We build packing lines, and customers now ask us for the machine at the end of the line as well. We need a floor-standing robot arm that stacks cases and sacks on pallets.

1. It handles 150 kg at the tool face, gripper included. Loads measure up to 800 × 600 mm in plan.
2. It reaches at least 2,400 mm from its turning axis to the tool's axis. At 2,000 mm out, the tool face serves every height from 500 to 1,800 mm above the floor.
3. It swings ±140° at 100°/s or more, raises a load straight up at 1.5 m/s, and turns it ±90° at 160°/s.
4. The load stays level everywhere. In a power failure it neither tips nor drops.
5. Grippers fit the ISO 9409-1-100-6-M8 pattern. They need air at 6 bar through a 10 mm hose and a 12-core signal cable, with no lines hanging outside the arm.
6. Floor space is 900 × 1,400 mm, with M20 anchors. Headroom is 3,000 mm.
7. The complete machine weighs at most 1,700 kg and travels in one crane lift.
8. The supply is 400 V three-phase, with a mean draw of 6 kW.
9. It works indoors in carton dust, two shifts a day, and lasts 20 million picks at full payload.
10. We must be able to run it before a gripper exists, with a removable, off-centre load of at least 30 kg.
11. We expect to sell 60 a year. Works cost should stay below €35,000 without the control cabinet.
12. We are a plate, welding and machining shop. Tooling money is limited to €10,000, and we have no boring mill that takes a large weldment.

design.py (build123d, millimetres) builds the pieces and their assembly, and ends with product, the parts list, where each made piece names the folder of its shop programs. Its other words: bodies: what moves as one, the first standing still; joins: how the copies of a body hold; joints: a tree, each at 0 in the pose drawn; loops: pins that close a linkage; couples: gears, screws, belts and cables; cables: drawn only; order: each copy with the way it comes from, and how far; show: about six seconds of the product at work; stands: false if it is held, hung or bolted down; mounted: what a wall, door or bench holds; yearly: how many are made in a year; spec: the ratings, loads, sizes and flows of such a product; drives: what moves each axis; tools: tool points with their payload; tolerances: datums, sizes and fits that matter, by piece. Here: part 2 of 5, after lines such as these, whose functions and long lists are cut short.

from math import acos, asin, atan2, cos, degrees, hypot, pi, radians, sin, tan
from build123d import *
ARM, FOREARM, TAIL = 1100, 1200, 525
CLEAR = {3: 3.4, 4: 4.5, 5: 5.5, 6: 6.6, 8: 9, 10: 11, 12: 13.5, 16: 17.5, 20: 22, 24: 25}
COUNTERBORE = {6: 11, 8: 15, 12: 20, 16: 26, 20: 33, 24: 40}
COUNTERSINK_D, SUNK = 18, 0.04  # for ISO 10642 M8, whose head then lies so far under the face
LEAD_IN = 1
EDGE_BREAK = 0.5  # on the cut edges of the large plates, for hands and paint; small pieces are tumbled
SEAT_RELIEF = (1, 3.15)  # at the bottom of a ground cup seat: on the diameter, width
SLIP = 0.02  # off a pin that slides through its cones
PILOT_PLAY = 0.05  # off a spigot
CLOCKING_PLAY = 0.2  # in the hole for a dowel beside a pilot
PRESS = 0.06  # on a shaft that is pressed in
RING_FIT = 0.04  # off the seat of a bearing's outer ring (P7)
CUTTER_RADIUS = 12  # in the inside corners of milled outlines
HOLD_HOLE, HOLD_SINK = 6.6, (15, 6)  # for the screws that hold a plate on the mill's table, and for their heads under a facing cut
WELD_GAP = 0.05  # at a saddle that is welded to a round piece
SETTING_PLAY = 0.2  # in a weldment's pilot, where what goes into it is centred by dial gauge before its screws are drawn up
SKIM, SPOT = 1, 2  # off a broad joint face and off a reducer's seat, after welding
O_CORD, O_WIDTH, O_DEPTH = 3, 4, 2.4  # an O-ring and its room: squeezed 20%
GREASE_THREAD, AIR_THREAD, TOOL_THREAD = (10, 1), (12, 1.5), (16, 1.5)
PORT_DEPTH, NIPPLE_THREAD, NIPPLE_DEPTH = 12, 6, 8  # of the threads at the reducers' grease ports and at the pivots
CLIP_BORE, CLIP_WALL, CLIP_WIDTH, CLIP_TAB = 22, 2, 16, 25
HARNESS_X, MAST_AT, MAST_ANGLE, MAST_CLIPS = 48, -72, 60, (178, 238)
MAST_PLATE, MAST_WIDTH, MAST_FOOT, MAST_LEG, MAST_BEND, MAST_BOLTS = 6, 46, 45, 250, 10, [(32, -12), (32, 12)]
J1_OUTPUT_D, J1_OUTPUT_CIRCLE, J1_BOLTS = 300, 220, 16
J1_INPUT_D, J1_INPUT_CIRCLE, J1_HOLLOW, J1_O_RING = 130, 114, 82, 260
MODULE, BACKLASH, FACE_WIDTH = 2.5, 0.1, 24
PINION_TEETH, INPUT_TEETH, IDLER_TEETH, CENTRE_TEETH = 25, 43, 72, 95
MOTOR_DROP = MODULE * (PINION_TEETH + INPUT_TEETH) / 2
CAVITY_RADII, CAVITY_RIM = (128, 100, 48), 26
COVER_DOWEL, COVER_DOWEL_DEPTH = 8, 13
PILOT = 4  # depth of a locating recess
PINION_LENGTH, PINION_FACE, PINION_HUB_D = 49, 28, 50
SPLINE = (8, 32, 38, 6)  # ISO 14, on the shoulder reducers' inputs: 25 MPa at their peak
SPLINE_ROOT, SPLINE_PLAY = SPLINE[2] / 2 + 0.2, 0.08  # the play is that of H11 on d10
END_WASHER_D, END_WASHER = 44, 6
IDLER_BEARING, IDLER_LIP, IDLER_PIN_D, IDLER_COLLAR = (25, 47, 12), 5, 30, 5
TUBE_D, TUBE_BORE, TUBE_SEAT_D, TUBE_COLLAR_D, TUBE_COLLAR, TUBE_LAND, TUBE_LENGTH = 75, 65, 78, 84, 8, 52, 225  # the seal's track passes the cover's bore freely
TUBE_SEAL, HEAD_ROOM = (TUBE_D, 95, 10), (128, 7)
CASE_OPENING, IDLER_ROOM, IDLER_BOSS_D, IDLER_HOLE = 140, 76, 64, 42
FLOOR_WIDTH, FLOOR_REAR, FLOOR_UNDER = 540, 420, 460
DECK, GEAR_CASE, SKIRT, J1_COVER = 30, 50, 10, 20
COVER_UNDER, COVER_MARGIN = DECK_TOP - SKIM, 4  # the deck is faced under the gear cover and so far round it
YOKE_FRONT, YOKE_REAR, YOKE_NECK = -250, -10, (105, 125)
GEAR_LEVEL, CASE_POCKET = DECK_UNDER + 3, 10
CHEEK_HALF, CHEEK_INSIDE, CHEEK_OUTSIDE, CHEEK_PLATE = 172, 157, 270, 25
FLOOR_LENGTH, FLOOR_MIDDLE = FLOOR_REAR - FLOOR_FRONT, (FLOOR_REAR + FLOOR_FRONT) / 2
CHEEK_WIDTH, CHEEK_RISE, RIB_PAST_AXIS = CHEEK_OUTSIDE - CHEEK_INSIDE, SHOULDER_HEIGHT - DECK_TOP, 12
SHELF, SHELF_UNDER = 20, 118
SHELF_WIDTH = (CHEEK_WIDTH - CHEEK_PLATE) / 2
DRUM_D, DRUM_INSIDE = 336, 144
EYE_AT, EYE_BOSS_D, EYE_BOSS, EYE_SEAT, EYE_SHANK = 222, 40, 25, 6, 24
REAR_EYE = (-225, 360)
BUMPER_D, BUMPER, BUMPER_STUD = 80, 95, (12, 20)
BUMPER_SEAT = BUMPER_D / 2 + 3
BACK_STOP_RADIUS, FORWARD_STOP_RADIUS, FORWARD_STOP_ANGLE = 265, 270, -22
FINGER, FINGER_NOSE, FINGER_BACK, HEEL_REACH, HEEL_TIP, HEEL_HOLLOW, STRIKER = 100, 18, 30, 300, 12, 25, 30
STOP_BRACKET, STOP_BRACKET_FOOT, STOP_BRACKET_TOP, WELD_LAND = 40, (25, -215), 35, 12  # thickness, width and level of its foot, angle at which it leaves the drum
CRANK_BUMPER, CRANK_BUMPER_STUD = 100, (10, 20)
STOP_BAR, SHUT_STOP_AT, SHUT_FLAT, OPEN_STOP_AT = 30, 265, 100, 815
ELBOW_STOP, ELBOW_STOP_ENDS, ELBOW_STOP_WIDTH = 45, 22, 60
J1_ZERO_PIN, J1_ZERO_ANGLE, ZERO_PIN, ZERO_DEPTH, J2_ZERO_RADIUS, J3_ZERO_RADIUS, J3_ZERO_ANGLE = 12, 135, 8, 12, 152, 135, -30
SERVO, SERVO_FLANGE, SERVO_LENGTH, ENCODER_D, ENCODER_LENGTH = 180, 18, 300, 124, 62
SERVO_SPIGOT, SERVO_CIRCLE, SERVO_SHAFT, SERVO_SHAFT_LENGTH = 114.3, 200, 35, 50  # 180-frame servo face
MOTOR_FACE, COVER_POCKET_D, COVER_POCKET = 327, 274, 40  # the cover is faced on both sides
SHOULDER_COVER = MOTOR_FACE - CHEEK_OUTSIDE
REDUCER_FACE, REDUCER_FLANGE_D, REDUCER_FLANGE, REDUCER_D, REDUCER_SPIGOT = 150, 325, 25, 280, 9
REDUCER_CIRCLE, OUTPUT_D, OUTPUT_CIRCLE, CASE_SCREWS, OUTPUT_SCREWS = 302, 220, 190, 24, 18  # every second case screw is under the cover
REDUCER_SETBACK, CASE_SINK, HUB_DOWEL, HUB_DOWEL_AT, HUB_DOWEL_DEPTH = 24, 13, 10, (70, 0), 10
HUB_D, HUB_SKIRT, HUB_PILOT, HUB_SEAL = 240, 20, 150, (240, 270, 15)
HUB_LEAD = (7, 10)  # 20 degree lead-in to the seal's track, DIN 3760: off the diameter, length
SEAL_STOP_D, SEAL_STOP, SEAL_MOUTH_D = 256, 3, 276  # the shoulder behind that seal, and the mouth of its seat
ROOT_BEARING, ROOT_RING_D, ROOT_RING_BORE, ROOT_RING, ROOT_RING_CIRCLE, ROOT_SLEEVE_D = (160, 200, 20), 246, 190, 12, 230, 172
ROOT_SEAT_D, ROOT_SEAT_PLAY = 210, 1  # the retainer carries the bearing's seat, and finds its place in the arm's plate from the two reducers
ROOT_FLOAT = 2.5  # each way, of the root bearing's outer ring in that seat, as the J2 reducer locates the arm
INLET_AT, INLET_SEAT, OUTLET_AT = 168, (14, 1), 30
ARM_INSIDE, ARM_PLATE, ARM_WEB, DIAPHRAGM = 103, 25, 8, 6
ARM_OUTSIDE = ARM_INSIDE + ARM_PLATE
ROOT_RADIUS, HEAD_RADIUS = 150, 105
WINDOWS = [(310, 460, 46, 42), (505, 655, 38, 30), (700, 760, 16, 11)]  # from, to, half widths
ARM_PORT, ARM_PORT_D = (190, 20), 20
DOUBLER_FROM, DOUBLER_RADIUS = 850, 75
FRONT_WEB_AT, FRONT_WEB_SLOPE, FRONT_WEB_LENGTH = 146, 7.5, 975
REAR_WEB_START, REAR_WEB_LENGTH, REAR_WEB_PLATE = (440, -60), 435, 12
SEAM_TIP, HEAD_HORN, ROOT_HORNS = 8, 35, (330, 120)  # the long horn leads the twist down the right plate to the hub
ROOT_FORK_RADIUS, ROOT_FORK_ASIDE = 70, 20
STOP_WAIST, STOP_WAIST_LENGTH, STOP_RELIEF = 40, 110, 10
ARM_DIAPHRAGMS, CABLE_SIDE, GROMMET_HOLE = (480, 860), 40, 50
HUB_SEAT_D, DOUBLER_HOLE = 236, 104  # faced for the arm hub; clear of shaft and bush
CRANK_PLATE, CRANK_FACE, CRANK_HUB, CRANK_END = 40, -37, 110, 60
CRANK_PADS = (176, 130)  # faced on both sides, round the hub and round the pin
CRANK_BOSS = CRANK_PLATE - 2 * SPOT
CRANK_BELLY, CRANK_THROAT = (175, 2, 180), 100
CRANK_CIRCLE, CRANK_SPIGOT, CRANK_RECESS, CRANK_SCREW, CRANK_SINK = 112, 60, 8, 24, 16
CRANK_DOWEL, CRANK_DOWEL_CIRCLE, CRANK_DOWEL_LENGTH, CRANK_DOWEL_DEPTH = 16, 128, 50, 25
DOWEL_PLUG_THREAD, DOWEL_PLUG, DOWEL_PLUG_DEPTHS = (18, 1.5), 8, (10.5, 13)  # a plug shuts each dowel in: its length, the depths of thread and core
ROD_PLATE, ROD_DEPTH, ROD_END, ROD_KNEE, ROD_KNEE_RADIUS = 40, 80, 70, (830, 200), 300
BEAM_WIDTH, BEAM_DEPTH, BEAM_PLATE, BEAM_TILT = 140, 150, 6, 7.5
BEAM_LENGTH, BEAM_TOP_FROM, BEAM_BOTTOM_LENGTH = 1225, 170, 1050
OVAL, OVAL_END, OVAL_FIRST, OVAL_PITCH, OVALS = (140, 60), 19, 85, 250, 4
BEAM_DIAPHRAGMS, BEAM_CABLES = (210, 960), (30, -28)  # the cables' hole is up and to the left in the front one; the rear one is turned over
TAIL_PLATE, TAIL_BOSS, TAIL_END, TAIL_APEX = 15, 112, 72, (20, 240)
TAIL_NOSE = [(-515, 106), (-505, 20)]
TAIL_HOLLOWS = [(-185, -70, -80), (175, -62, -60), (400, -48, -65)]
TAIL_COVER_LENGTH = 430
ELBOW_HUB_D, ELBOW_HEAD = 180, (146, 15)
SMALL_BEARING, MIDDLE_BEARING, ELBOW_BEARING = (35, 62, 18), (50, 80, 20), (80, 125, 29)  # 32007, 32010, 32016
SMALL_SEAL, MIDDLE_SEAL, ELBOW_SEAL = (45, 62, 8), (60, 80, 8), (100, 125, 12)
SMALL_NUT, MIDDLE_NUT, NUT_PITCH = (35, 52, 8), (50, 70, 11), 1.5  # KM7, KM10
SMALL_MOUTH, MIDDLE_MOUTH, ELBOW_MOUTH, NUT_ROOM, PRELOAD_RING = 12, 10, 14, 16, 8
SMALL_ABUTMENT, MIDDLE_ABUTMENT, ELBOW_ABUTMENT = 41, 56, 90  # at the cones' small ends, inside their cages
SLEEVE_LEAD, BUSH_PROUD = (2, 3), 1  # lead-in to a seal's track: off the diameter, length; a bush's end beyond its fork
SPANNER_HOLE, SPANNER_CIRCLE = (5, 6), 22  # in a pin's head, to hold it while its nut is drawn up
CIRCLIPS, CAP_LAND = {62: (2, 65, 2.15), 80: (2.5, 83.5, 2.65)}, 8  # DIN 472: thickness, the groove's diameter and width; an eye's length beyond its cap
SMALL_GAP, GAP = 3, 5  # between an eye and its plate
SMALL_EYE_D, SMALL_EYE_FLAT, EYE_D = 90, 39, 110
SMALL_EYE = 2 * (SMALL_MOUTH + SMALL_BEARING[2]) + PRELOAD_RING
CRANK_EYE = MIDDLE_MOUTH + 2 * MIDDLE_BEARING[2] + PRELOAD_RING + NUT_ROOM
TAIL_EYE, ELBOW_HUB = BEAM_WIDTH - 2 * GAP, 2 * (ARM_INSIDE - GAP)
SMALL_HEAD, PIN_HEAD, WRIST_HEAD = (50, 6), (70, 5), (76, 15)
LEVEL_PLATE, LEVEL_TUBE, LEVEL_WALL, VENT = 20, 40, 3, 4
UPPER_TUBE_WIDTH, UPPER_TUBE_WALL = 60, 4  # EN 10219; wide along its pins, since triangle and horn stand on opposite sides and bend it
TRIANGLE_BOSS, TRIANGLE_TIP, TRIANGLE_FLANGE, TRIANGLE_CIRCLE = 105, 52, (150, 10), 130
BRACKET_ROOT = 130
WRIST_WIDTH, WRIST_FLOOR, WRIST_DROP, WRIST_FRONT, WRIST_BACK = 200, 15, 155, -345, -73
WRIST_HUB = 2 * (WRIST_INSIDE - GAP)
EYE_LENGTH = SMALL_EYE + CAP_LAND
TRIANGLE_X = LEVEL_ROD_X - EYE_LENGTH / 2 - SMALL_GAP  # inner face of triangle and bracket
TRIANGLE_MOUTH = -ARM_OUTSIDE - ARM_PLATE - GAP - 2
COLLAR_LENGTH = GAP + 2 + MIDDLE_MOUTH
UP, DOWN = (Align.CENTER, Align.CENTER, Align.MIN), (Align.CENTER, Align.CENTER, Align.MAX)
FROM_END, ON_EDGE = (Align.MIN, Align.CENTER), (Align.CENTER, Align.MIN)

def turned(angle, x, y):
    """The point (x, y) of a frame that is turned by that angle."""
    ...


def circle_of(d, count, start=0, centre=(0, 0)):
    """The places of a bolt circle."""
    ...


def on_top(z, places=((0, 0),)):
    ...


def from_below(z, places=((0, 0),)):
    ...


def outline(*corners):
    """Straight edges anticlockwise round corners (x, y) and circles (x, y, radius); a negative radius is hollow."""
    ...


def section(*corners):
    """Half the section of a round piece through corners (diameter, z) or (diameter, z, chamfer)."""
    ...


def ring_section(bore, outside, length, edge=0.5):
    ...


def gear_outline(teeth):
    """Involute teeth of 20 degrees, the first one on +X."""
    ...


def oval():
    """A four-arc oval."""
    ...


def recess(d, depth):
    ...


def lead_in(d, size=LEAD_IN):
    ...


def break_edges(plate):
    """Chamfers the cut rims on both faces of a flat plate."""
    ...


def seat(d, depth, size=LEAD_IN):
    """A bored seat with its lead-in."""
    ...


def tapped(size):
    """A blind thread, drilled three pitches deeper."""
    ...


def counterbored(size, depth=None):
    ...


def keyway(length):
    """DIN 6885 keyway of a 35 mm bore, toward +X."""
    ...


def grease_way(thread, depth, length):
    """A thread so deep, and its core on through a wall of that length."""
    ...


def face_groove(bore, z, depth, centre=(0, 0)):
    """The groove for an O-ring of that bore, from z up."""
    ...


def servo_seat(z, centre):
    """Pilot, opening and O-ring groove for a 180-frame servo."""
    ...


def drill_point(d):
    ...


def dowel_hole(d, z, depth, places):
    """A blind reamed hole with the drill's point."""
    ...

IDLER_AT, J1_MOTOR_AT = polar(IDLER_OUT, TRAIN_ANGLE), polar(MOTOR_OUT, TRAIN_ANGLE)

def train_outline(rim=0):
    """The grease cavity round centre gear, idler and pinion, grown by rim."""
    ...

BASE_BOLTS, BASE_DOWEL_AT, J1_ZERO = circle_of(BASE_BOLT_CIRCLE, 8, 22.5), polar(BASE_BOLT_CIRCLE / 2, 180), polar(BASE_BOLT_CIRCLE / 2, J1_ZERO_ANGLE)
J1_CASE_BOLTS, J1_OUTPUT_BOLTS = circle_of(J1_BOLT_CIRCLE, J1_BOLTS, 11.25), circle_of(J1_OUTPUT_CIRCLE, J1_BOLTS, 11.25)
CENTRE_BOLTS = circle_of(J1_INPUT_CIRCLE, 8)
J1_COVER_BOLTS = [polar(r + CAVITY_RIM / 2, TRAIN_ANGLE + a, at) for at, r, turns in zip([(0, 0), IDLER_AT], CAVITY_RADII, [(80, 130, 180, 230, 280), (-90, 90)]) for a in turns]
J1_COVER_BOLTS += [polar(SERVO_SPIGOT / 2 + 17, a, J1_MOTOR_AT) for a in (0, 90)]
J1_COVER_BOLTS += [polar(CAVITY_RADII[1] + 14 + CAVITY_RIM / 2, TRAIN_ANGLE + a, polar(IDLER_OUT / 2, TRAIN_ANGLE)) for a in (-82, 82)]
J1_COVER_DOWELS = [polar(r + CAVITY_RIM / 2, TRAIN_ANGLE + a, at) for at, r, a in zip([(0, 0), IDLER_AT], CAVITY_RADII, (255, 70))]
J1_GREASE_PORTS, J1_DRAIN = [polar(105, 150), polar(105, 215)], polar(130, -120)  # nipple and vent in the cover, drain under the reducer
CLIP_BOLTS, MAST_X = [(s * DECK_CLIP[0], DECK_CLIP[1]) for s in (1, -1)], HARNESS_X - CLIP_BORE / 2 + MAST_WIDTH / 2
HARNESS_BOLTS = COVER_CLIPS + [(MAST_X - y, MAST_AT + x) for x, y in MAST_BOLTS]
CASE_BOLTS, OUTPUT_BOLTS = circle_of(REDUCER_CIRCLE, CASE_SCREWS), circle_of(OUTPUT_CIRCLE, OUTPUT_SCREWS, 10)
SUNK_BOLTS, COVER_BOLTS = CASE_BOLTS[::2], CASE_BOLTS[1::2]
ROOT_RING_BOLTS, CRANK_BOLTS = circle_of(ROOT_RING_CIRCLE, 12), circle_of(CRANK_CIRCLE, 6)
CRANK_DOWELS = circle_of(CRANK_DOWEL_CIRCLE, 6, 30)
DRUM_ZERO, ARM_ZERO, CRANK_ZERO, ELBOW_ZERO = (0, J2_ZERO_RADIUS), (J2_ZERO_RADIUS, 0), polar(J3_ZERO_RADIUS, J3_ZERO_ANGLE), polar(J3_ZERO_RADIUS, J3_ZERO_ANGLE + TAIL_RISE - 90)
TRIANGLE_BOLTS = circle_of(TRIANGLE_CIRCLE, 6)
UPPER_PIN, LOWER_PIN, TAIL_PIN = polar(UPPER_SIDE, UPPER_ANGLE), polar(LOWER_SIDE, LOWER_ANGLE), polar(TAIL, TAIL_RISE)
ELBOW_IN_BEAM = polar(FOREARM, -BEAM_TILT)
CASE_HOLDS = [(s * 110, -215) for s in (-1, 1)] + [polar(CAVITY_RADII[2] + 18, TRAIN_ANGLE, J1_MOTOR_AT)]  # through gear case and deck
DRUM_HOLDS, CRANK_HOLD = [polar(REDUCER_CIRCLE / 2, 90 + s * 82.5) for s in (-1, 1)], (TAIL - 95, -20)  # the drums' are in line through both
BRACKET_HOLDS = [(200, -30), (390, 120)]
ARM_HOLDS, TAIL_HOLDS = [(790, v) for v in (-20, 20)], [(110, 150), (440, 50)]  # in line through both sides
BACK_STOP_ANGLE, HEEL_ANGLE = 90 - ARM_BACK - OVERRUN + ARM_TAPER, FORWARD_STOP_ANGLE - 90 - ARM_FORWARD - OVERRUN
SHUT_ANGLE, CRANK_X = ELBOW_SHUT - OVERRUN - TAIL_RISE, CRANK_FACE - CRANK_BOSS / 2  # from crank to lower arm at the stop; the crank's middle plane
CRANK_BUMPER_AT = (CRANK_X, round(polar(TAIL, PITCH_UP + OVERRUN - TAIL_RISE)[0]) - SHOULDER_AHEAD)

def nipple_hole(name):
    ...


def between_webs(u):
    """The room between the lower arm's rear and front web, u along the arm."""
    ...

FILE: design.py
def heel_sketch():
    """The lower arm's root with the heel that meets the finger's lower bumper."""
    hollow = FORWARD_STOP_RADIUS - BUMPER_SEAT - WELD_LAND
    return outline((0, 0, ROOT_RADIUS), turned(HEEL_ANGLE, HEEL_REACH, -HEEL_TIP), turned(HEEL_ANGLE, HEEL_REACH, 0), (*turned(HEEL_ANGLE, hollow, HEEL_HOLLOW), -HEEL_HOLLOW))


def make_heel_doubler():
    """It and the striker pass on either side of the drum when the arm goes in from the front."""
    with BuildPart() as doubler:
        with BuildSketch():
            add(heel_sketch())
            Rectangle(DRUM_D + WELD_LAND, 2 * DRUM_D, mode=Mode.SUBTRACT)
        extrude(amount=ARM_PLATE)
    return doubler.part


def make_arm_striker():
    """Widens the rear edge where it meets the finger's upper bumper."""
    with BuildPart() as striker:
        Box(BUMPER_D, STRIKER, ARM_PLATE)
    return striker.part


SHUT_BUMPER, OPEN_BUMPER = [Location((0, -STOP_BAR / 2, x), (90, 0, 0)) for x in (CRANK_X, 0)]
ARM_CLIP = Location((0, -STOP_BAR / 2, HARNESS_X - CLIP_TAB), (90, 0, 180))
CRANK_STOP_THREADS = [((0, -place.position.Z), size) for place, size in ((SHUT_BUMPER, BUMPER_STUD[0]), (ARM_CLIP, 8))]


def make_crank_stop():
    """Spans the lower arm's side plates, and is full width only at its seams and under the bumper; it also carries the harness's clip."""
    tip = ARM_INSIDE - SEAM_TIP
    with BuildPart() as bar:
        with BuildSketch():
            Rectangle(BUMPER_D, 2 * ARM_INSIDE)
            for edge in (-BUMPER_D / 2, BUMPER_D / 2):
                with Locations((edge, STOP_WAIST_LENGTH / 2 - tip)):
                    SlotOverall(STOP_WAIST_LENGTH, BUMPER_D - STOP_WAIST, rotation=90, mode=Mode.SUBTRACT)
                with Locations((edge, tip - STOP_RELIEF)):
                    Circle(STOP_RELIEF, mode=Mode.SUBTRACT)
        extrude(amount=STOP_BAR)
        for place, size in CRANK_STOP_THREADS:
            with on_top(STOP_BAR, [place]):
                Hole(size / 2)
    return bar.part


def make_tail_stop():
    with BuildPart() as bar:
        Box(BUMPER_D, STOP_BAR, BEAM_WIDTH)
        with Locations(OPEN_BUMPER):
            Hole(BUMPER_STUD[0] / 2)
    return bar.part


def make_elbow_stop():
    """The anvil spans both side plates; its low ends let the tail plates pass."""
    with BuildPart() as anvil:
        half = [(ARM_INSIDE, 0), (ARM_INSIDE, ELBOW_STOP_ENDS), (BUMPER_SEAT + ELBOW_STOP - ELBOW_STOP_ENDS, ELBOW_STOP_ENDS), (BUMPER_SEAT, ELBOW_STOP)]
        extrude(outline(*half, *[(-x, y) for x, y in half[::-1]]), ELBOW_STOP_WIDTH)
    return anvil.part


# ================================================================ turret
def motor_pad(margin=0):
    with BuildSketch() as sketch:
        with Locations(J1_MOTOR_AT):
            RectangleRounded(SERVO + 4 + 2 * margin, SERVO + 4 + 2 * margin, 12 + margin)
    return sketch.sketch


def cover_seat():
    with BuildSketch() as sketch:
        add(train_outline(CAVITY_RIM + COVER_MARGIN))
        add(motor_pad(COVER_MARGIN))
    return sketch.sketch


def make_turret_deck():
    with BuildPart() as deck:
        with BuildSketch():
            with Locations((0, FLOOR_MIDDLE)):
                Rectangle(FLOOR_WIDTH - 2 * SKIRT, FLOOR_LENGTH - 2 * SKIRT)
        extrude(amount=DECK)
        extrude(train_outline(), DECK, mode=Mode.SUBTRACT)
        break_edges(deck)
        with BuildSketch(Plane.XY.offset(DECK)):
            add(cover_seat())
        extrude(amount=-SKIM, mode=Mode.SUBTRACT)
        with on_top(DECK - SKIM, J1_COVER_BOLTS):
            tapped(8)
        dowel_hole(COVER_DOWEL, DECK - SKIM, COVER_DOWEL_DEPTH, J1_COVER_DOWELS)
        with on_top(DECK, CLIP_BOLTS):
            Hole(8 / 2)
        with on_top(DECK, [CRANK_BUMPER_AT]):
            Hole(CRANK_BUMPER_STUD[0] / 2)
        with on_top(DECK, CASE_HOLDS):
            Hole(HOLD_HOLE / 2)
        with on_top(DECK, [REAR_EYE]):
            Hole(16 / 2)
        with on_top(DECK, [J1_ZERO]):
            seat(J1_ZERO_PIN, DECK, 0.5)
    return deck.part


def make_turret_gear_case():
    with BuildPart() as case:
        with BuildSketch():
            add(train_outline(CAVITY_RIM + 10))
            half = [(FLOOR_WIDTH / 2 - SKIRT, YOKE_FRONT), (FLOOR_WIDTH / 2 - SKIRT, YOKE_REAR), YOKE_NECK]
            add(outline(*half, *[(-x, y) for x, y in half[::-1]]))
        extrude(amount=GEAR_CASE)
        break_edges(case)
        with from_below(0):
            seat(J1_OUTPUT_D, PILOT)
        face_groove(J1_O_RING, PILOT, O_DEPTH)
        with on_top(GEAR_CASE):
            Hole(CASE_OPENING / 2)
        with on_top(GEAR_CASE, CASE_HOLDS):
            Hole(HOLD_HOLE / 2)
        with on_top(GEAR_CASE, J1_OUTPUT_BOLTS):
            counterbored(16)
        with on_top(GEAR_CASE, [IDLER_AT, J1_MOTOR_AT]):
            recess(IDLER_ROOM, CASE_POCKET)
        with on_top(GEAR_CASE - CASE_POCKET, [IDLER_AT]):
            seat(IDLER_PIN_D, GEAR_CASE)
    return case.part


def make_side_skirt():
    with BuildPart() as skirt:
        with BuildSketch():
            Rectangle(FLOOR_LENGTH - 2 * SKIRT, DECK + GEAR_CASE, align=ON_EDGE)
        extrude(amount=SKIRT)
        break_edges(skirt)
    return skirt.part


def make_end_skirt():
    with BuildPart() as skirt:
        with BuildSketch():
            Rectangle(FLOOR_WIDTH, DECK + GEAR_CASE, align=ON_EDGE)
        extrude(amount=SKIRT)
        break_edges(skirt)
    return skirt.part


def make_cheek_web():
    with BuildPart() as web:
        with BuildSketch():
            with Locations((0, -CHEEK_RISE)):
                Rectangle(2 * (CHEEK_HALF - CHEEK_PLATE), CHEEK_RISE - 100, align=ON_EDGE)
            Circle(DRUM_D / 2 + WELD_GAP, mode=Mode.SUBTRACT)
        extrude(amount=CHEEK_PLATE)
    return web.part


def make_cheek_rib():
    with BuildPart() as rib:
        with BuildSketch():
            with Locations((0, -CHEEK_RISE)):
                Rectangle(CHEEK_WIDTH, CHEEK_RISE + RIB_PAST_AXIS, align=ON_EDGE)
        extrude(amount=CHEEK_PLATE)
        break_edges(rib)
        with Locations((0, 0, CHEEK_HALF)):
            Cylinder(DRUM_D / 2 + WELD_GAP, 2 * CHEEK_WIDTH, rotation=(0, 90, 0), mode=Mode.SUBTRACT)
    return rib.part


def make_cheek_shelf():
    with BuildPart() as shelf:
        Box(2 * (CHEEK_HALF - CHEEK_PLATE), SHELF_WIDTH, SHELF, align=UP)
    return shelf.part


DRUM_LENGTH, DRUM_SEAT = CHEEK_OUTSIDE - DRUM_INSIDE - 0.5, CHEEK_OUTSIDE - DRUM_INSIDE - REDUCER_FLANGE
DRUM_STEP, SEAL_SEAT_END = REDUCER_FACE + REDUCER_SETBACK - DRUM_INSIDE - 1, SEAL_STOP + HUB_SEAL[2] + 1
EYE_SEAT_D, EYE_SEAT_AT, INLET = EYE_BOSS_D + 0.25, (0, DRUM_D / 2, EYE_AT - DRUM_INSIDE), (0, DRUM_D / 2, INLET_AT - DRUM_INSIDE)
DRUM_ROOM, DRUM_PILOT, INLET_LENGTH = REDUCER_FLANGE_D + 1, REDUCER_D + SETTING_PLAY, (DRUM_D - HUB_SEAL[1]) / 2


def make_cheek_drum():
    with BuildPart() as drum:
        revolve(section((SEAL_STOP_D, 0), (DRUM_D, 0, 2), (DRUM_D, DRUM_LENGTH, 0.5), (DRUM_ROOM, DRUM_LENGTH, 0.5), (DRUM_ROOM, DRUM_SEAT), (DRUM_PILOT, DRUM_SEAT, LEAD_IN),
                        (DRUM_PILOT, DRUM_STEP), (SEAL_MOUTH_D, DRUM_STEP), (HUB_SEAL[1], SEAL_SEAT_END), (HUB_SEAL[1], SEAL_STOP), (SEAL_STOP_D, SEAL_STOP)))
        with on_top(DRUM_SEAT, CASE_BOLTS):
            tapped(12)
        with on_top(DRUM_SEAT, DRUM_HOLDS):
            Hole(HOLD_HOLE / 2)
            recess(*HOLD_SINK)
        with on_top(DRUM_SEAT - HOLD_SINK[1], DRUM_HOLDS):
            drill_point(HOLD_SINK[0])
        with Locations(Location(EYE_SEAT_AT, (-90, 0, 0))):
            recess(EYE_SEAT_D, EYE_SEAT)
        with Locations(Location(INLET, (-90, 0, 0))):
            recess(*INLET_SEAT)
            grease_way(GREASE_THREAD, PORT_DEPTH, INLET_LENGTH)
        with from_below(0, [DRUM_ZERO]):
            seat(ZERO_PIN, ZERO_DEPTH, 0.5)
    return drum.part


def make_eye_boss():
    with BuildPart() as boss:
        revolve(section((16, 0), (EYE_BOSS_D, 0, LEAD_IN), (EYE_BOSS_D, EYE_BOSS, LEAD_IN), (16, EYE_BOSS)))
    return boss.part


def make_levelling_bracket():
    with BuildPart() as bracket:
        extrude(outline((CHEEK_HALF, RIB_PAST_AXIS), (CHEEK_HALF, RIB_PAST_AXIS - BRACKET_ROOT), (*LOWER_PIN, TRIANGLE_TIP)), LEVEL_PLATE)
        break_edges(bracket)
        with from_below(0, [LOWER_PIN]):
            seat(SMALL_BEARING[0], LEVEL_PLATE)
        with from_below(0, BRACKET_HOLDS):
            Hole(HOLD_HOLE / 2)
    return bracket.part


def make_turret_gear_cover():
    with BuildPart() as cover:
        extrude(train_outline(CAVITY_RIM), J1_COVER)
        extrude(motor_pad(), J1_COVER)
        break_edges(cover)
        servo_seat(J1_COVER, J1_MOTOR_AT)
        with on_top(J1_COVER, circle_of(SERVO_CIRCLE, 4, 45, J1_MOTOR_AT)):
            Hole(12 / 2)
        with on_top(J1_COVER, J1_COVER_BOLTS):
            counterbored(8)
        with on_top(J1_COVER, J1_COVER_DOWELS):
            seat(COVER_DOWEL, J1_COVER, 0.5)
        with on_top(J1_COVER, J1_GREASE_PORTS):
            Hole(GREASE_THREAD[0] / 2)
        with on_top(J1_COVER, HARNESS_BOLTS):
            Hole(8 / 2)
        with on_top(J1_COVER):
            seat(TUBE_SEAT_D, J1_COVER)
    return cover.part


def make_cable_tube():
    with BuildPart() as tube:
        press = TUBE_SEAT_D + PRESS
        revolve(section((TUBE_BORE, -TUBE_LENGTH, 2), (TUBE_D - 1, -TUBE_LENGTH, LEAD_IN), (TUBE_D - 1, -TUBE_LAND - 4), (TUBE_D, -TUBE_LAND), (TUBE_D, -J1_COVER),
                        (press, -J1_COVER, LEAD_IN), (press, 0), (TUBE_COLLAR_D, 0), (TUBE_COLLAR_D, TUBE_COLLAR, LEAD_IN), (TUBE_BORE, TUBE_COLLAR, 3)))
    return tube.part


MAST_CLIP_PLACES = [Rot(0, MAST_ANGLE, 0) * Pos(-along, MAST_X - HARNESS_X - CLIP_TAB, MAST_PLATE) * Rot(0, 0, 180) for along in MAST_CLIPS]


def make_harness_mast():
    """Its foot lies along +X from the origin, and its leg leans toward -X."""
    with BuildPart() as mast:
        slope, heel = 180 - MAST_ANGLE, MAST_BEND + MAST_PLATE
        centre = (heel * tan(radians(MAST_ANGLE / 2)), heel)
        with BuildSketch(Plane.XZ):
            add(outline((MAST_FOOT, 0), (MAST_FOOT, MAST_PLATE), (*centre, -MAST_BEND), turned(slope, MAST_LEG, -MAST_PLATE), turned(slope, MAST_LEG, 0), (*centre, heel)))
        extrude(amount=MAST_WIDTH / 2, both=True)
        with on_top(MAST_PLATE, MAST_BOLTS):
            recess(CLEAR[8], MAST_PLATE)
        with Locations(*MAST_CLIP_PLACES):
            recess(8, MAST_PLATE)
    return mast.part


# ================================================================ gears
# The teeth are hobbed and case-hardened but not ground
def make_motor_pinion():
    with BuildPart() as pinion:
        extrude(gear_outline(PINION_TEETH), PINION_FACE, dir=(0, 0, 1))
        Cylinder(PINION_HUB_D / 2, PINION_LENGTH, align=UP)
        with on_top(PINION_LENGTH):
            seat(SERVO_SHAFT, PINION_LENGTH)
        keyway(PINION_LENGTH)
    return pinion.part


def make_input_gear():
    with BuildPart() as gear:
        extrude(gear_outline(INPUT_TEETH), FACE_WIDTH, dir=(0, 0, 1))
        with from_below(0):
            seat(SPLINE[1], FACE_WIDTH)
        with PolarLocations(0, SPLINE[0]):
            Box(SPLINE_ROOT, SPLINE[3], FACE_WIDTH, align=(Align.MIN, Align.CENTER, Align.MIN), mode=Mode.SUBTRACT)
    return gear.part


def make_idler_gear():
    with BuildPart() as gear:
        extrude(gear_outline(IDLER_TEETH), FACE_WIDTH, dir=(0, 0, 1))
        with on_top(0):
            Cylinder(IDLER_BOSS_D / 2, IDLER_LIP, align=DOWN)
        with from_below(-IDLER_LIP):
            seat(IDLER_BEARING[1] - RING_FIT / 2, 2 * IDLER_BEARING[2])
            Hole(IDLER_HOLE / 2)
    return gear.part


def make_centre_gear():
    with BuildPart() as gear:
        extrude(gear_outline(CENTRE_TEETH), FACE_WIDTH, dir=(0, 0, 1))
        with from_below(0):
            seat(J1_INPUT_D, PILOT)
            Hole(J1_HOLLOW / 2)
        with on_top(FACE_WIDTH):
            recess(*HEAD_ROOM)
        with on_top(FACE_WIDTH - HEAD_ROOM[1]):
            seat(TUBE_SEAL[1], TUBE_SEAL[2])
        with on_top(FACE_WIDTH, CENTRE_BOLTS):
            Hole(CLEAR[6] / 2)
    return gear.part


IDLER_PIN_SEAT = GEAR_CASE - CASE_POCKET - 2
IDLER_PIN_TOP = IDLER_COLLAR + 3 + 2 * IDLER_BEARING[2] - 0.5


def make_idler_pin():
    with BuildPart() as pin:
        journal, step = IDLER_BEARING[0] - SLIP, IDLER_COLLAR + 3
        revolve(section((0, -IDLER_PIN_SEAT), (IDLER_PIN_D + PRESS, -IDLER_PIN_SEAT, LEAD_IN), (IDLER_PIN_D + PRESS, 0), (38, 0), (38, IDLER_COLLAR, 0.5), (31, IDLER_COLLAR),
                        (31, step), (journal, step), (journal, IDLER_PIN_TOP, LEAD_IN), (0, IDLER_PIN_TOP)))
        with on_top(IDLER_PIN_TOP):
            tapped(8)
    return pin.part


def washer_section(d):
    """An end washer for an M8 countersunk screw."""
    return section((CLEAR[8], 0), (d, 0, 0.5), (d, END_WASHER, 0.5), (COUNTERSINK_D, END_WASHER), (CLEAR[8], END_WASHER - (COUNTERSINK_D - CLEAR[8]) / 2))


def make_end_washer():
    with BuildPart() as washer:
        revolve(washer_section(END_WASHER_D))
    return washer.part


def make_idler_washer():
    with BuildPart() as washer:
        revolve(washer_section(31))
    return washer.part


# ================================================================ shoulder
COVER_PAD = SERVO + 12
OUTLET = (0, -MOTOR_DROP - COVER_PAD / 2, OUTLET_AT)
OUTLET_LENGTH = -OUTLET[1] - COVER_POCKET_D / 2 + 1


def make_shoulder_gear_cover():
    with BuildPart() as cover:
        with BuildSketch() as plan:
            Circle(DRUM_D / 2)
            with Locations((0, -MOTOR_DROP)):
                RectangleRounded(COVER_PAD, COVER_PAD, 6)
            fillet([v for v in plan.vertices() if v.Y < 0 and abs(hypot(v.X, v.Y) - DRUM_D / 2) < 0.01], CUTTER_RADIUS)
        extrude(amount=SHOULDER_COVER)
        break_edges(cover)
        with from_below(0):
            seat(REDUCER_D, REDUCER_SPIGOT + 1)
            recess(COVER_POCKET_D, COVER_POCKET)
        servo_seat(SHOULDER_COVER, (0, -MOTOR_DROP))
        with on_top(SHOULDER_COVER, circle_of(SERVO_CIRCLE, 4, 45, (0, -MOTOR_DROP))):
            tapped(12)
        with on_top(SHOULDER_COVER, COVER_BOLTS):
            counterbored(12)
            lead_in(COUNTERBORE[12], EDGE_BREAK)
        with Locations(Location(OUTLET, (90, 0, 0))):
            grease_way(GREASE_THREAD, PORT_DEPTH, OUTLET_LENGTH)
    return cover.part


ARM_HUB, CRANK_HUB_FLANGE = REDUCER_FACE - ARM_OUTSIDE + SPOT, REDUCER_FACE - ARM_OUTSIDE - 2
CRANK_HUB_LENGTH = REDUCER_FACE + CRANK_FACE - CRANK_BOSS
ROOT_BEARING_AT = REDUCER_FACE - ARM_OUTSIDE + ROOT_FLOAT
ROOT_BEARING_END = ROOT_BEARING_AT + ROOT_BEARING[2]


def hub_skirt(thickness):
    """The end of a hub that fits over the reducer's output; its outside is the seal's track, hardened and ground."""
    return [(OUTPUT_D, 0), (OUTPUT_D, -HUB_SKIRT, LEAD_IN), (HUB_D, -HUB_SKIRT, LEAD_IN), (HUB_D, thickness - HUB_LEAD[1]), (HUB_D - HUB_LEAD[0], thickness)]


def clocking_hole():
    """Takes the reducer's dowel, which brings the screw holes into line."""
    with from_below(0, [HUB_DOWEL_AT]):
        recess(HUB_DOWEL + CLOCKING_PLAY, HUB_DOWEL_DEPTH + 2)


def make_arm_hub():
    with BuildPart() as hub:
        spigot = HUB_PILOT - SETTING_PLAY
        revolve(section((120, 0), *hub_skirt(ARM_HUB), (spigot, ARM_HUB), (spigot, ARM_HUB + 8, LEAD_IN), (120, ARM_HUB + 8)))
        with on_top(0, OUTPUT_BOLTS):
            Hole(CLEAR[16] / 2)
        clocking_hole()
    return hub.part


def make_crank_hub():
    with BuildPart() as hub:
        spigot, journal, neck = CRANK_SPIGOT - PILOT_PLAY, ROOT_BEARING[0] + RING_FIT / 2, ROOT_BEARING[0] - 2 * PILOT_PLAY
        revolve(section((40, 0), *hub_skirt(CRANK_HUB_FLANGE), (ROOT_SLEEVE_D, CRANK_HUB_FLANGE), (ROOT_SLEEVE_D, ROOT_BEARING_AT), (journal, ROOT_BEARING_AT), (journal, ROOT_BEARING_END),
                        (neck, ROOT_BEARING_END), (neck, CRANK_HUB_LENGTH, LEAD_IN), (spigot, CRANK_HUB_LENGTH), (spigot, CRANK_HUB_LENGTH + 6, LEAD_IN), (40, CRANK_HUB_LENGTH + 6)))
        with on_top(0, OUTPUT_BOLTS):
            Hole(16 / 2)
        clocking_hole()
        with on_top(CRANK_HUB_LENGTH, CRANK_BOLTS):
            tapped(CRANK_SCREW)
        dowel_hole(CRANK_DOWEL, CRANK_HUB_LENGTH, CRANK_DOWEL_DEPTH, CRANK_DOWELS)
    return hub.part


def make_root_sleeve():
    """Keeps the inner ring on its seat; it is a little short, so that the crank bears on the hub."""
    with BuildPart() as sleeve:
        revolve(ring_section(ROOT_BEARING[0], ROOT_SLEEVE_D, CRANK_HUB_LENGTH - ROOT_BEARING_END - 0.3))
    return sleeve.part

def make_root_bearing_retainer():
    with BuildPart() as ring:
        bore = ROOT_BEARING[1] + SLIP
        revolve(section((bore, -ARM_PLATE, LEAD_IN), (ROOT_SEAT_D, -ARM_PLATE, LEAD_IN), (ROOT_SEAT_D, 0), (ROOT_RING_D, 0), (ROOT_RING_D, ROOT_RING, LEAD_IN),
                        (ROOT_RING_BORE, ROOT_RING, LEAD_IN), (ROOT_RING_BORE, 0), (bore, 0)))
        with on_top(ROOT_RING, ROOT_RING_BOLTS):
            Hole(CLEAR[8] / 2)
    return ring.part


def crank_outline():
    """The flat between hump and throat meets the bumper of the shut elbow."""
    flat = -STOP_BAR / 2 - BUMPER
    hump, throat = turned(SHUT_ANGLE, SHUT_STOP_AT + SHUT_FLAT / 2, flat - CRANK_END), turned(SHUT_ANGLE, SHUT_STOP_AT - SHUT_FLAT / 2, flat + CRANK_THROAT)
    return outline((0, 0, CRANK_HUB), CRANK_BELLY, (TAIL, 0, CRANK_END), (*hump, CRANK_END), (*throat, -CRANK_THROAT))


def make_crank():
    """z = 0 is its face on the hub."""
    with BuildPart() as crank:
        with BuildSketch(Plane.XY.offset(-SPOT)):
            add(crank_outline())
        extrude(amount=CRANK_PLATE)
        break_edges(crank)
        for d, place in zip(CRANK_PADS, [(0, 0), (TAIL, 0)]):
            for face in (from_below(-SPOT, [place]), on_top(CRANK_BOSS + SPOT, [place])):
                with face:
                    seat(d, SPOT, EDGE_BREAK)
        nose = crank_outline().edges().sort_by(Axis.X)[-1]
        start = min(nose @ 0, nose @ 1, key=lambda p: p.Y) - Vector(TAIL, 0)
        for z, inward in ((0, EDGE_BREAK), (CRANK_BOSS, -EDGE_BREAK)):  # the pin's pads run out at the nose, whose edges are broken again
            corner = section((2 * (CRANK_END - EDGE_BREAK), z), (2 * CRANK_END, z + inward), (2 * CRANK_END + 1, z + inward), (2 * CRANK_END + 1, z))
            revolve(Pos(TAIL, 0) * Rot(0, 0, degrees(atan2(start.Y, start.X))) * corner, Axis((TAIL, 0, 0), (0, 0, 1)), degrees(nose.length / CRANK_END), mode=Mode.SUBTRACT)
        with from_below(0):
            seat(CRANK_SPIGOT, CRANK_RECESS)
        with from_below(0, [(TAIL, 0)]):
            seat(MIDDLE_BEARING[0], CRANK_BOSS)
        with from_below(0, CRANK_DOWELS):
            seat(CRANK_DOWEL, CRANK_BOSS, 0.5)
        with on_top(CRANK_BOSS, CRANK_DOWELS):
            size, pitch = DOWEL_PLUG_THREAD
            recess(size, DOWEL_PLUG_DEPTHS[0])
            recess(size - pitch, DOWEL_PLUG_DEPTHS[1])
        with on_top(CRANK_BOSS + SPOT, [CRANK_ZERO]):
            seat(ZERO_PIN, CRANK_PLATE, 0.5)
        with from_below(-SPOT, [CRANK_HOLD]):
            Hole(HOLD_HOLE / 2)
        with on_top(CRANK_BOSS, CRANK_BOLTS):
            counterbored(CRANK_SCREW, CRANK_SINK)
            lead_in(COUNTERBORE[CRANK_SCREW], EDGE_BREAK)
    return crank.part


# ================================================================ lower arm
def arm_side_sketch():
    with BuildSketch() as sketch:
        add(outline((0, 0, ROOT_RADIUS), (ARM, 0, HEAD_RADIUS)))
        for start, end, wide, narrow in WINDOWS:
            add(outline((start + 6, 6 - wide, 6), (end - 6, 6 - narrow, 6), (end - 6, narrow - 6, 6), (start + 6, wide - 6, 6)), mode=Mode.SUBTRACT)
        with Locations(*ARM_HOLDS):
            Circle(HOLD_HOLE / 2, mode=Mode.SUBTRACT)
    return sketch.sketch


def make_lower_arm_right_side():
    with BuildPart() as side_plate:
        with BuildSketch():
            add(arm_side_sketch())
            add(heel_sketch())
        extrude(amount=ARM_PLATE)
        break_edges(side_plate)
        with on_top(ARM_PLATE):
            recess(HUB_SEAT_D, SPOT)
        with on_top(ARM_PLATE - SPOT):
            seat(HUB_PILOT, ARM_PLATE)
        with on_top(ARM_PLATE, OUTPUT_BOLTS):
            Hole(16 / 2)
        with on_top(ARM_PLATE, [ARM_PORT]):
            Hole(ARM_PORT_D / 2)
        with on_top(ARM_PLATE, [ARM_ZERO]):
            seat(ZERO_PIN, ARM_PLATE, 0.5)
        with on_top(ARM_PLATE, [(ARM, 0)]):
            seat(ELBOW_BEARING[0], ARM_PLATE)
    return side_plate.part


def make_lower_arm_left_side():
    """Its outer face is z = 0; both bores go right through and are cut from there."""
    with BuildPart() as side_plate:
        extrude(arm_side_sketch(), ARM_PLATE)
        break_edges(side_plate)
        with from_below(0):
            seat(ROOT_SEAT_D + ROOT_SEAT_PLAY, ARM_PLATE)
        with from_below(0, ROOT_RING_BOLTS):
            Hole(8 / 2)
        with from_below(0, [ARM_PORT]):
            Hole(ARM_PORT_D / 2)
        with from_below(0, [ELBOW_ZERO]):
            seat(ZERO_PIN, ARM_PLATE, 0.5)
        with from_below(0, [(ARM, 0)]):
            seat(ELBOW_SEAL[0], ARM_PLATE)
    return side_plate.part


def make_lower_arm_doubler():
    with BuildPart() as doubler:
        foot, half = DOUBLER_FROM - ARM + 8, DOUBLER_RADIUS - 25
        extrude(outline((foot, -half, 8), (0, 0, DOUBLER_RADIUS), (foot, half, 8)), ARM_PLATE)
        break_edges(doubler)
        Hole(DOUBLER_HOLE / 2)
    return doubler.part


def strip(length, width):
    with BuildSketch() as sketch:
        Rectangle(length, width, align=FROM_END)
    return sketch.sketch


def make_lower_arm_front_web():
    with BuildPart() as web:
        extrude(strip(FRONT_WEB_LENGTH, 2 * ARM_INSIDE), ARM_WEB)
        break_edges(web)
    return web.part


def make_lower_arm_rear_web():
    """The crank and its bumper pass between the horns at the root, and the tail plates between those at the head."""
    (right, left), end, tip = ROOT_HORNS, REAR_WEB_LENGTH + HEAD_HORN, ARM_INSIDE - SEAM_TIP
    fork = (-ROOT_FORK_RADIUS, ROOT_FORK_ASIDE, -ROOT_FORK_RADIUS)
    with BuildPart() as web:
        with BuildSketch():
            add(outline((-right, -ARM_INSIDE), (end, -ARM_INSIDE), (end, ARM_INSIDE), (-left, ARM_INSIDE), (-left, tip), fork, (-right, -tip)))
            with Locations((REAR_WEB_LENGTH, 0)):
                RectangleRounded(3 * HEAD_HORN, 2 * tip, HEAD_HORN, align=FROM_END, mode=Mode.SUBTRACT)
        extrude(amount=REAR_WEB_PLATE)
        break_edges(web)
    return web.part


def diaphragm_sketch(depth, width, hole):
    """The cut corners pass the long seams."""
    with BuildSketch() as sketch:
        Rectangle(depth, width)
        chamfer(sketch.vertices(), 12)
        with Locations(hole):
            Circle(GROMMET_HOLE / 2, mode=Mode.SUBTRACT)
    return sketch.sketch


def arm_diaphragm_depth(u):
    rear, front = between_webs(u + DIAPHRAGM)
    return int(front - rear - 0.2)


def make_lower_diaphragm():
    with BuildPart() as plate:
        extrude(diaphragm_sketch(arm_diaphragm_depth(ARM_DIAPHRAGMS[0]), 2 * ARM_INSIDE, (0, CABLE_SIDE)), DIAPHRAGM)
    return plate.part


def make_upper_diaphragm():
    with BuildPart() as plate:
        extrude(diaphragm_sketch(arm_diaphragm_depth(ARM_DIAPHRAGMS[1]), 2 * ARM_INSIDE, (0, CABLE_SIDE)), DIAPHRAGM)
    return plate.part


# ================================================================ forearm
BEAM_INSIDE = BEAM_WIDTH - 2 * BEAM_PLATE


def make_forearm_side():
    with BuildPart() as side_plate:
        with BuildSketch():
            add(outline((0, 0, BEAM_DEPTH / 2), (BEAM_LENGTH, -BEAM_DEPTH / 2), (BEAM_LENGTH, BEAM_DEPTH / 2)))
            Circle(EYE_D / 2 + WELD_GAP, mode=Mode.SUBTRACT)
            with Locations(ELBOW_IN_BEAM):
                Circle(ELBOW_HUB_D / 2 + WELD_GAP, mode=Mode.SUBTRACT)
        extrude(amount=BEAM_PLATE)
        break_edges(side_plate)
    return side_plate.part


def make_forearm_top():
    with BuildPart() as top:
        extrude(strip(BEAM_LENGTH - BEAM_TOP_FROM, BEAM_INSIDE), BEAM_PLATE)
        break_edges(top)
    return top.part


def make_forearm_bottom():
    with BuildPart() as bottom:
        with BuildSketch():
            Rectangle(BEAM_BOTTOM_LENGTH, BEAM_INSIDE, align=FROM_END)
            with Locations(*[(OVAL_FIRST + k * OVAL_PITCH, 0) for k in range(OVALS)]):
                add(oval(), mode=Mode.SUBTRACT)
        extrude(amount=BEAM_PLATE)
        break_edges(bottom)
    return bottom.part


def make_forearm_diaphragm():
    with BuildPart() as plate:
        extrude(diaphragm_sketch(BEAM_DEPTH - 2 * BEAM_PLATE, BEAM_INSIDE, BEAM_CABLES), DIAPHRAGM)
    return plate.part


def tail_plate(bore, outer_face):
    with BuildPart() as plate:
        with BuildSketch():
            add(outline(*TAIL_NOSE, TAIL_HOLLOWS[0], (0, 0, TAIL_BOSS), *TAIL_HOLLOWS[1:], (*TAIL_PIN, TAIL_END), TAIL_APEX))
            Circle(ELBOW_HUB_D / 2 + WELD_GAP, mode=Mode.SUBTRACT)
        extrude(amount=TAIL_PLATE)
        break_edges(plate)
        with outer_face:
            seat(bore, TAIL_PLATE)
        with on_top(TAIL_PLATE, TAIL_HOLDS):
            Hole(HOLD_HOLE / 2)
    return plate.part


def make_tail_plate():
    return tail_plate(MIDDLE_BEARING[0], on_top(TAIL_PLATE, [TAIL_PIN]))


def make_left_tail_plate():
    return tail_plate(MIDDLE_SEAL[0], from_below(0, [TAIL_PIN]))


def make_tail_top():
    with BuildPart() as cover:
        extrude(strip(TAIL_COVER_LENGTH, BEAM_WIDTH), BEAM_PLATE)
        break_edges(cover)
    return cover.part


def cup_bores(bearing, length, near, far):
    """The inside of an eye, from its far end back: two cup seats and the shoulder between them."""
    cup, width = bearing[1] - RING_FIT, bearing[2]
    land = round(cup * 0.9)
    return [(cup, length, LEAD_IN), (cup, length - far - width), (land, length - far - width), (land, near + width), (cup, near + width), (cup, 0, LEAD_IN)]


def welded_eye(outside, length, bearing, near, far):
    """Its cup seats are ground in line after welding, and end in reliefs."""
    with BuildPart() as eye:
        revolve(section((outside, 0, LEAD_IN), (outside, length, LEAD_IN), *cup_bores(bearing, length, near, far)))
        for z in (near + bearing[2], length - far - bearing[2] + SEAT_RELIEF[1]):
            with on_top(z):
                recess(bearing[1] - RING_FIT + SEAT_RELIEF[0], SEAT_RELIEF[1])
    return eye.part


def circlip_groove(bearing, z):
    """The circlip holds an end cap in against the grease gun; z is the cap's face."""
    _, d, width = CIRCLIPS[bearing[1]]
    with on_top(z + width):
        recess(d, width)


def make_elbow_hub():
    with BuildPart() as hub:
        add(welded_eye(ELBOW_HUB_D, ELBOW_HUB, ELBOW_BEARING, ELBOW_MOUTH, ELBOW_MOUTH))
        nipple_hole("Elbow hub")
    return hub.part


def make_wrist_hub():
    with BuildPart() as hub:
        add(welded_eye(EYE_D, WRIST_HUB, MIDDLE_BEARING, MIDDLE_MOUTH, MIDDLE_MOUTH))
        nipple_hole("Wrist hub")
    return hub.part


# ================================================================ rods and triangle
def make_drive_rod():
    with BuildPart() as rod:
        with BuildSketch():
            half = ROD_END / 2
            add(outline((0, -half), (*ROD_KNEE, ROD_KNEE_RADIUS), (ARM, -half), (ARM, half), (*ROD_KNEE, ROD_DEPTH - ROD_KNEE_RADIUS), (0, half)))
            with Locations((0, 0), (ARM, 0)):
                Circle(EYE_D / 2 + WELD_GAP, mode=Mode.SUBTRACT)
        extrude(amount=ROD_PLATE)
        break_edges(rod)
    return rod.part


def make_tail_eye():
    with BuildPart() as eye:
        add(welded_eye(EYE_D, TAIL_EYE, MIDDLE_BEARING, MIDDLE_MOUTH, MIDDLE_MOUTH))
        nipple_hole("Tail eye")
    return eye.part


def make_crank_eye():
    with BuildPart() as eye:
        add(welded_eye(EYE_D, CRANK_EYE + CAP_LAND, MIDDLE_BEARING, MIDDLE_MOUTH, NUT_ROOM + CAP_LAND))
        circlip_groove(MIDDLE_BEARING, CRANK_EYE)
        nipple_hole("Crank eye")
    return eye.part


def make_levelling_eye():
    with BuildPart() as eye:
        add(welded_eye(SMALL_EYE_D, EYE_LENGTH, SMALL_BEARING, SMALL_MOUTH, SMALL_MOUTH + CAP_LAND))
        circlip_groove(SMALL_BEARING, SMALL_EYE)
        with Locations((SMALL_EYE_FLAT, 0, 0)):
            Box(SMALL_EYE_D, SMALL_EYE_D, EYE_LENGTH, align=(Align.MIN, Align.CENTER, Align.MIN), mode=Mode.SUBTRACT)
        nipple_hole("Levelling eye")
    return eye.part


def levelling_tube(centres, width, wall):
    with BuildPart() as tube:
        with BuildSketch(Plane.YZ.offset(SMALL_EYE_FLAT)):
            RectangleRounded(width, LEVEL_TUBE, 2 * wall)
            RectangleRounded(width - 2 * wall, LEVEL_TUBE - 2 * wall, wall, mode=Mode.SUBTRACT)
        extrude(amount=centres - 2 * SMALL_EYE_FLAT)
        with on_top(LEVEL_TUBE / 2, [(centres / 2, 0)]):
            recess(VENT, 2 * wall)
    return tube.part


def make_upper_levelling_rod():
    return levelling_tube(FOREARM, UPPER_TUBE_WIDTH, UPPER_TUBE_WALL)


def make_lower_levelling_rod():
    return levelling_tube(ARM, LEVEL_TUBE, LEVEL_WALL)


def make_elbow_triangle():
    with BuildPart() as triangle:
        with BuildSketch():
            add(outline((0, 0, TRIANGLE_BOSS), (*LOWER_PIN, TRIANGLE_TIP), (0, 330, -200), (*UPPER_PIN, TRIANGLE_TIP)))
        extrude(amount=LEVEL_PLATE)
        break_edges(triangle)
        with from_below(0):
            seat(EYE_D, LEVEL_PLATE)
        with from_below(0, [UPPER_PIN, LOWER_PIN]):
            seat(SMALL_BEARING[0], LEVEL_PLATE)
        with from_below(0, TRIANGLE_BOLTS):
            Hole(8 / 2)
    return triangle.part


TRIANGLE_SEAT = TRIANGLE_MOUTH - TRIANGLE_X + LEVEL_PLATE


def make_triangle_hub():
    with BuildPart() as hub:
        pilot, (flange, thick) = EYE_D - PILOT_PLAY, TRIANGLE_FLANGE
        revolve(section((pilot, 0, LEAD_IN), (pilot, TRIANGLE_SEAT), (flange, TRIANGLE_SEAT), (flange, TRIANGLE_SEAT + thick, LEAD_IN), (EYE_D, TRIANGLE_SEAT + thick),
                        (EYE_D, CRANK_EYE + CAP_LAND, LEAD_IN), *cup_bores(MIDDLE_BEARING, CRANK_EYE + CAP_LAND, MIDDLE_MOUTH, NUT_ROOM + CAP_LAND)))
        circlip_groove(MIDDLE_BEARING, CRANK_EYE)
        with on_top(0, TRIANGLE_BOLTS):
            Hole(CLEAR[8] / 2)
        nipple_hole("Triangle hub")
    return hub.part


# ================================================================ shafts, pins and spacers
RELIEF = (2.4, 4)  # of a locknut thread: off the diameter, width
SPANNER_HOLES = circle_of(SPANNER_CIRCLE, 2, 90)


def threaded_end(nut, grip):
    """Relief and locknut thread of a pin that clamps the length grip."""
    d, end = nut[0], grip + nut[2] + 1
    return [(d - SLIP, grip - RELIEF[1] - 1), (d - RELIEF[0], grip - RELIEF[1] - 1), (d - RELIEF[0], grip - 1), (d, grip - 1), (d, end, 1.2), (0, end)]


def pin_section(head, nut, grip):
    return section((0, -head[1]), (head[0], -head[1], LEAD_IN), (head[0], 0), (nut[0] - SLIP, 0), *threaded_end(nut, grip))


def spanner_holes(head):
    """For a face spanner. The thick heads at elbow and wrist are held by a strap wrench."""
    with from_below(-head[1], SPANNER_HOLES):
        recess(*SPANNER_HOLE)


LEVEL_GRIP = LEVEL_PLATE + SMALL_GAP + SMALL_EYE - SMALL_MOUTH
CRANK_GRIP = CRANK_BOSS + GAP + CRANK_EYE - NUT_ROOM
TAIL_FORK, ELBOW_FORK = BEAM_WIDTH + 2 * TAIL_PLATE, 2 * (ARM_OUTSIDE + ARM_PLATE)
TAIL_GRIP, WRIST_GRIP = TAIL_FORK + BUSH_PROUD, WRIST_WIDTH + BUSH_PROUD
ELBOW_GRIP = ELBOW_FORK + COLLAR_LENGTH + 2 * MIDDLE_BEARING[2] + PRELOAD_RING


def make_levelling_pin():
    with BuildPart() as pin:
        revolve(pin_section(SMALL_HEAD, SMALL_NUT, LEVEL_GRIP))
        spanner_holes(SMALL_HEAD)
    return pin.part


def make_crank_pin():
    with BuildPart() as pin:
        revolve(pin_section(PIN_HEAD, MIDDLE_NUT, CRANK_GRIP))
        spanner_holes(PIN_HEAD)
    return pin.part


def make_tail_pin():
    with BuildPart() as pin:
        revolve(pin_section(PIN_HEAD, MIDDLE_NUT, TAIL_GRIP))
        spanner_holes(PIN_HEAD)
    return pin.part


def make_wrist_pin():
    with BuildPart() as pin:
        revolve(pin_section(WRIST_HEAD, MIDDLE_NUT, WRIST_GRIP))
    return pin.part


def make_elbow_shaft():
    with BuildPart() as shaft:
        (head, thick), journal = ELBOW_HEAD, ELBOW_BEARING[0] - SLIP
        revolve(section((0, -thick), (head, -thick, 2), (head, 0), (journal, 0), (journal, ELBOW_FORK - 2, 2), (MIDDLE_NUT[0] - SLIP, ELBOW_FORK - 2), *threaded_end(MIDDLE_NUT, ELBOW_GRIP)))
    return shaft.part


def spacer(bearing, outside, length):
    with BuildPart() as sleeve:
        revolve(ring_section(bearing[0] + 0.1, outside, length))
    return sleeve.part


def track_end(d, z):
    """The end of a seal's track that goes in first."""
    return [(d, z - SLEEVE_LEAD[1]), (d - SLEEVE_LEAD[0], z)]


def seal_sleeve(bore, outside, length):
    with BuildPart() as sleeve:
        revolve(section((bore, 0, 0.5), (outside, 0, 0.5), *track_end(outside, length), (bore, length, 0.5)))
    return sleeve.part


def make_rod_seal_sleeve():
    return seal_sleeve(SMALL_BEARING[0] + 0.1, SMALL_SEAL[0], SMALL_GAP + SMALL_MOUTH)


def make_pivot_seal_sleeve():
    return seal_sleeve(MIDDLE_BEARING[0] + 0.1, MIDDLE_SEAL[0], GAP + MIDDLE_MOUTH)


def make_elbow_seal_sleeve():
    return seal_sleeve(ELBOW_BEARING[0] + 0.1, ELBOW_SEAL[0], GAP + ELBOW_MOUTH)


# A link enters its fork with 5 mm to spare. A bush then slides in through the left cheek, so that the nut clamps the cones and does not pinch the fork.
def make_tail_bush():
    return seal_sleeve(MIDDLE_BEARING[0], MIDDLE_SEAL[0] - SLIP, BUSH_PROUD + TAIL_PLATE + GAP + MIDDLE_MOUTH)


def make_wrist_bush():
    return seal_sleeve(MIDDLE_BEARING[0], MIDDLE_SEAL[0] - SLIP, BUSH_PROUD + LEVEL_PLATE + GAP + MIDDLE_MOUTH)


def make_elbow_bush():
    return seal_sleeve(ELBOW_BEARING[0], ELBOW_SEAL[0] - SLIP, 2 * ARM_PLATE + GAP + ELBOW_MOUTH)


# The ring or spacer between two cones is ground to suit its pair, for 0.02 of preload.
def make_rod_preload_ring():
    return spacer(SMALL_BEARING, SMALL_ABUTMENT, PRELOAD_RING)
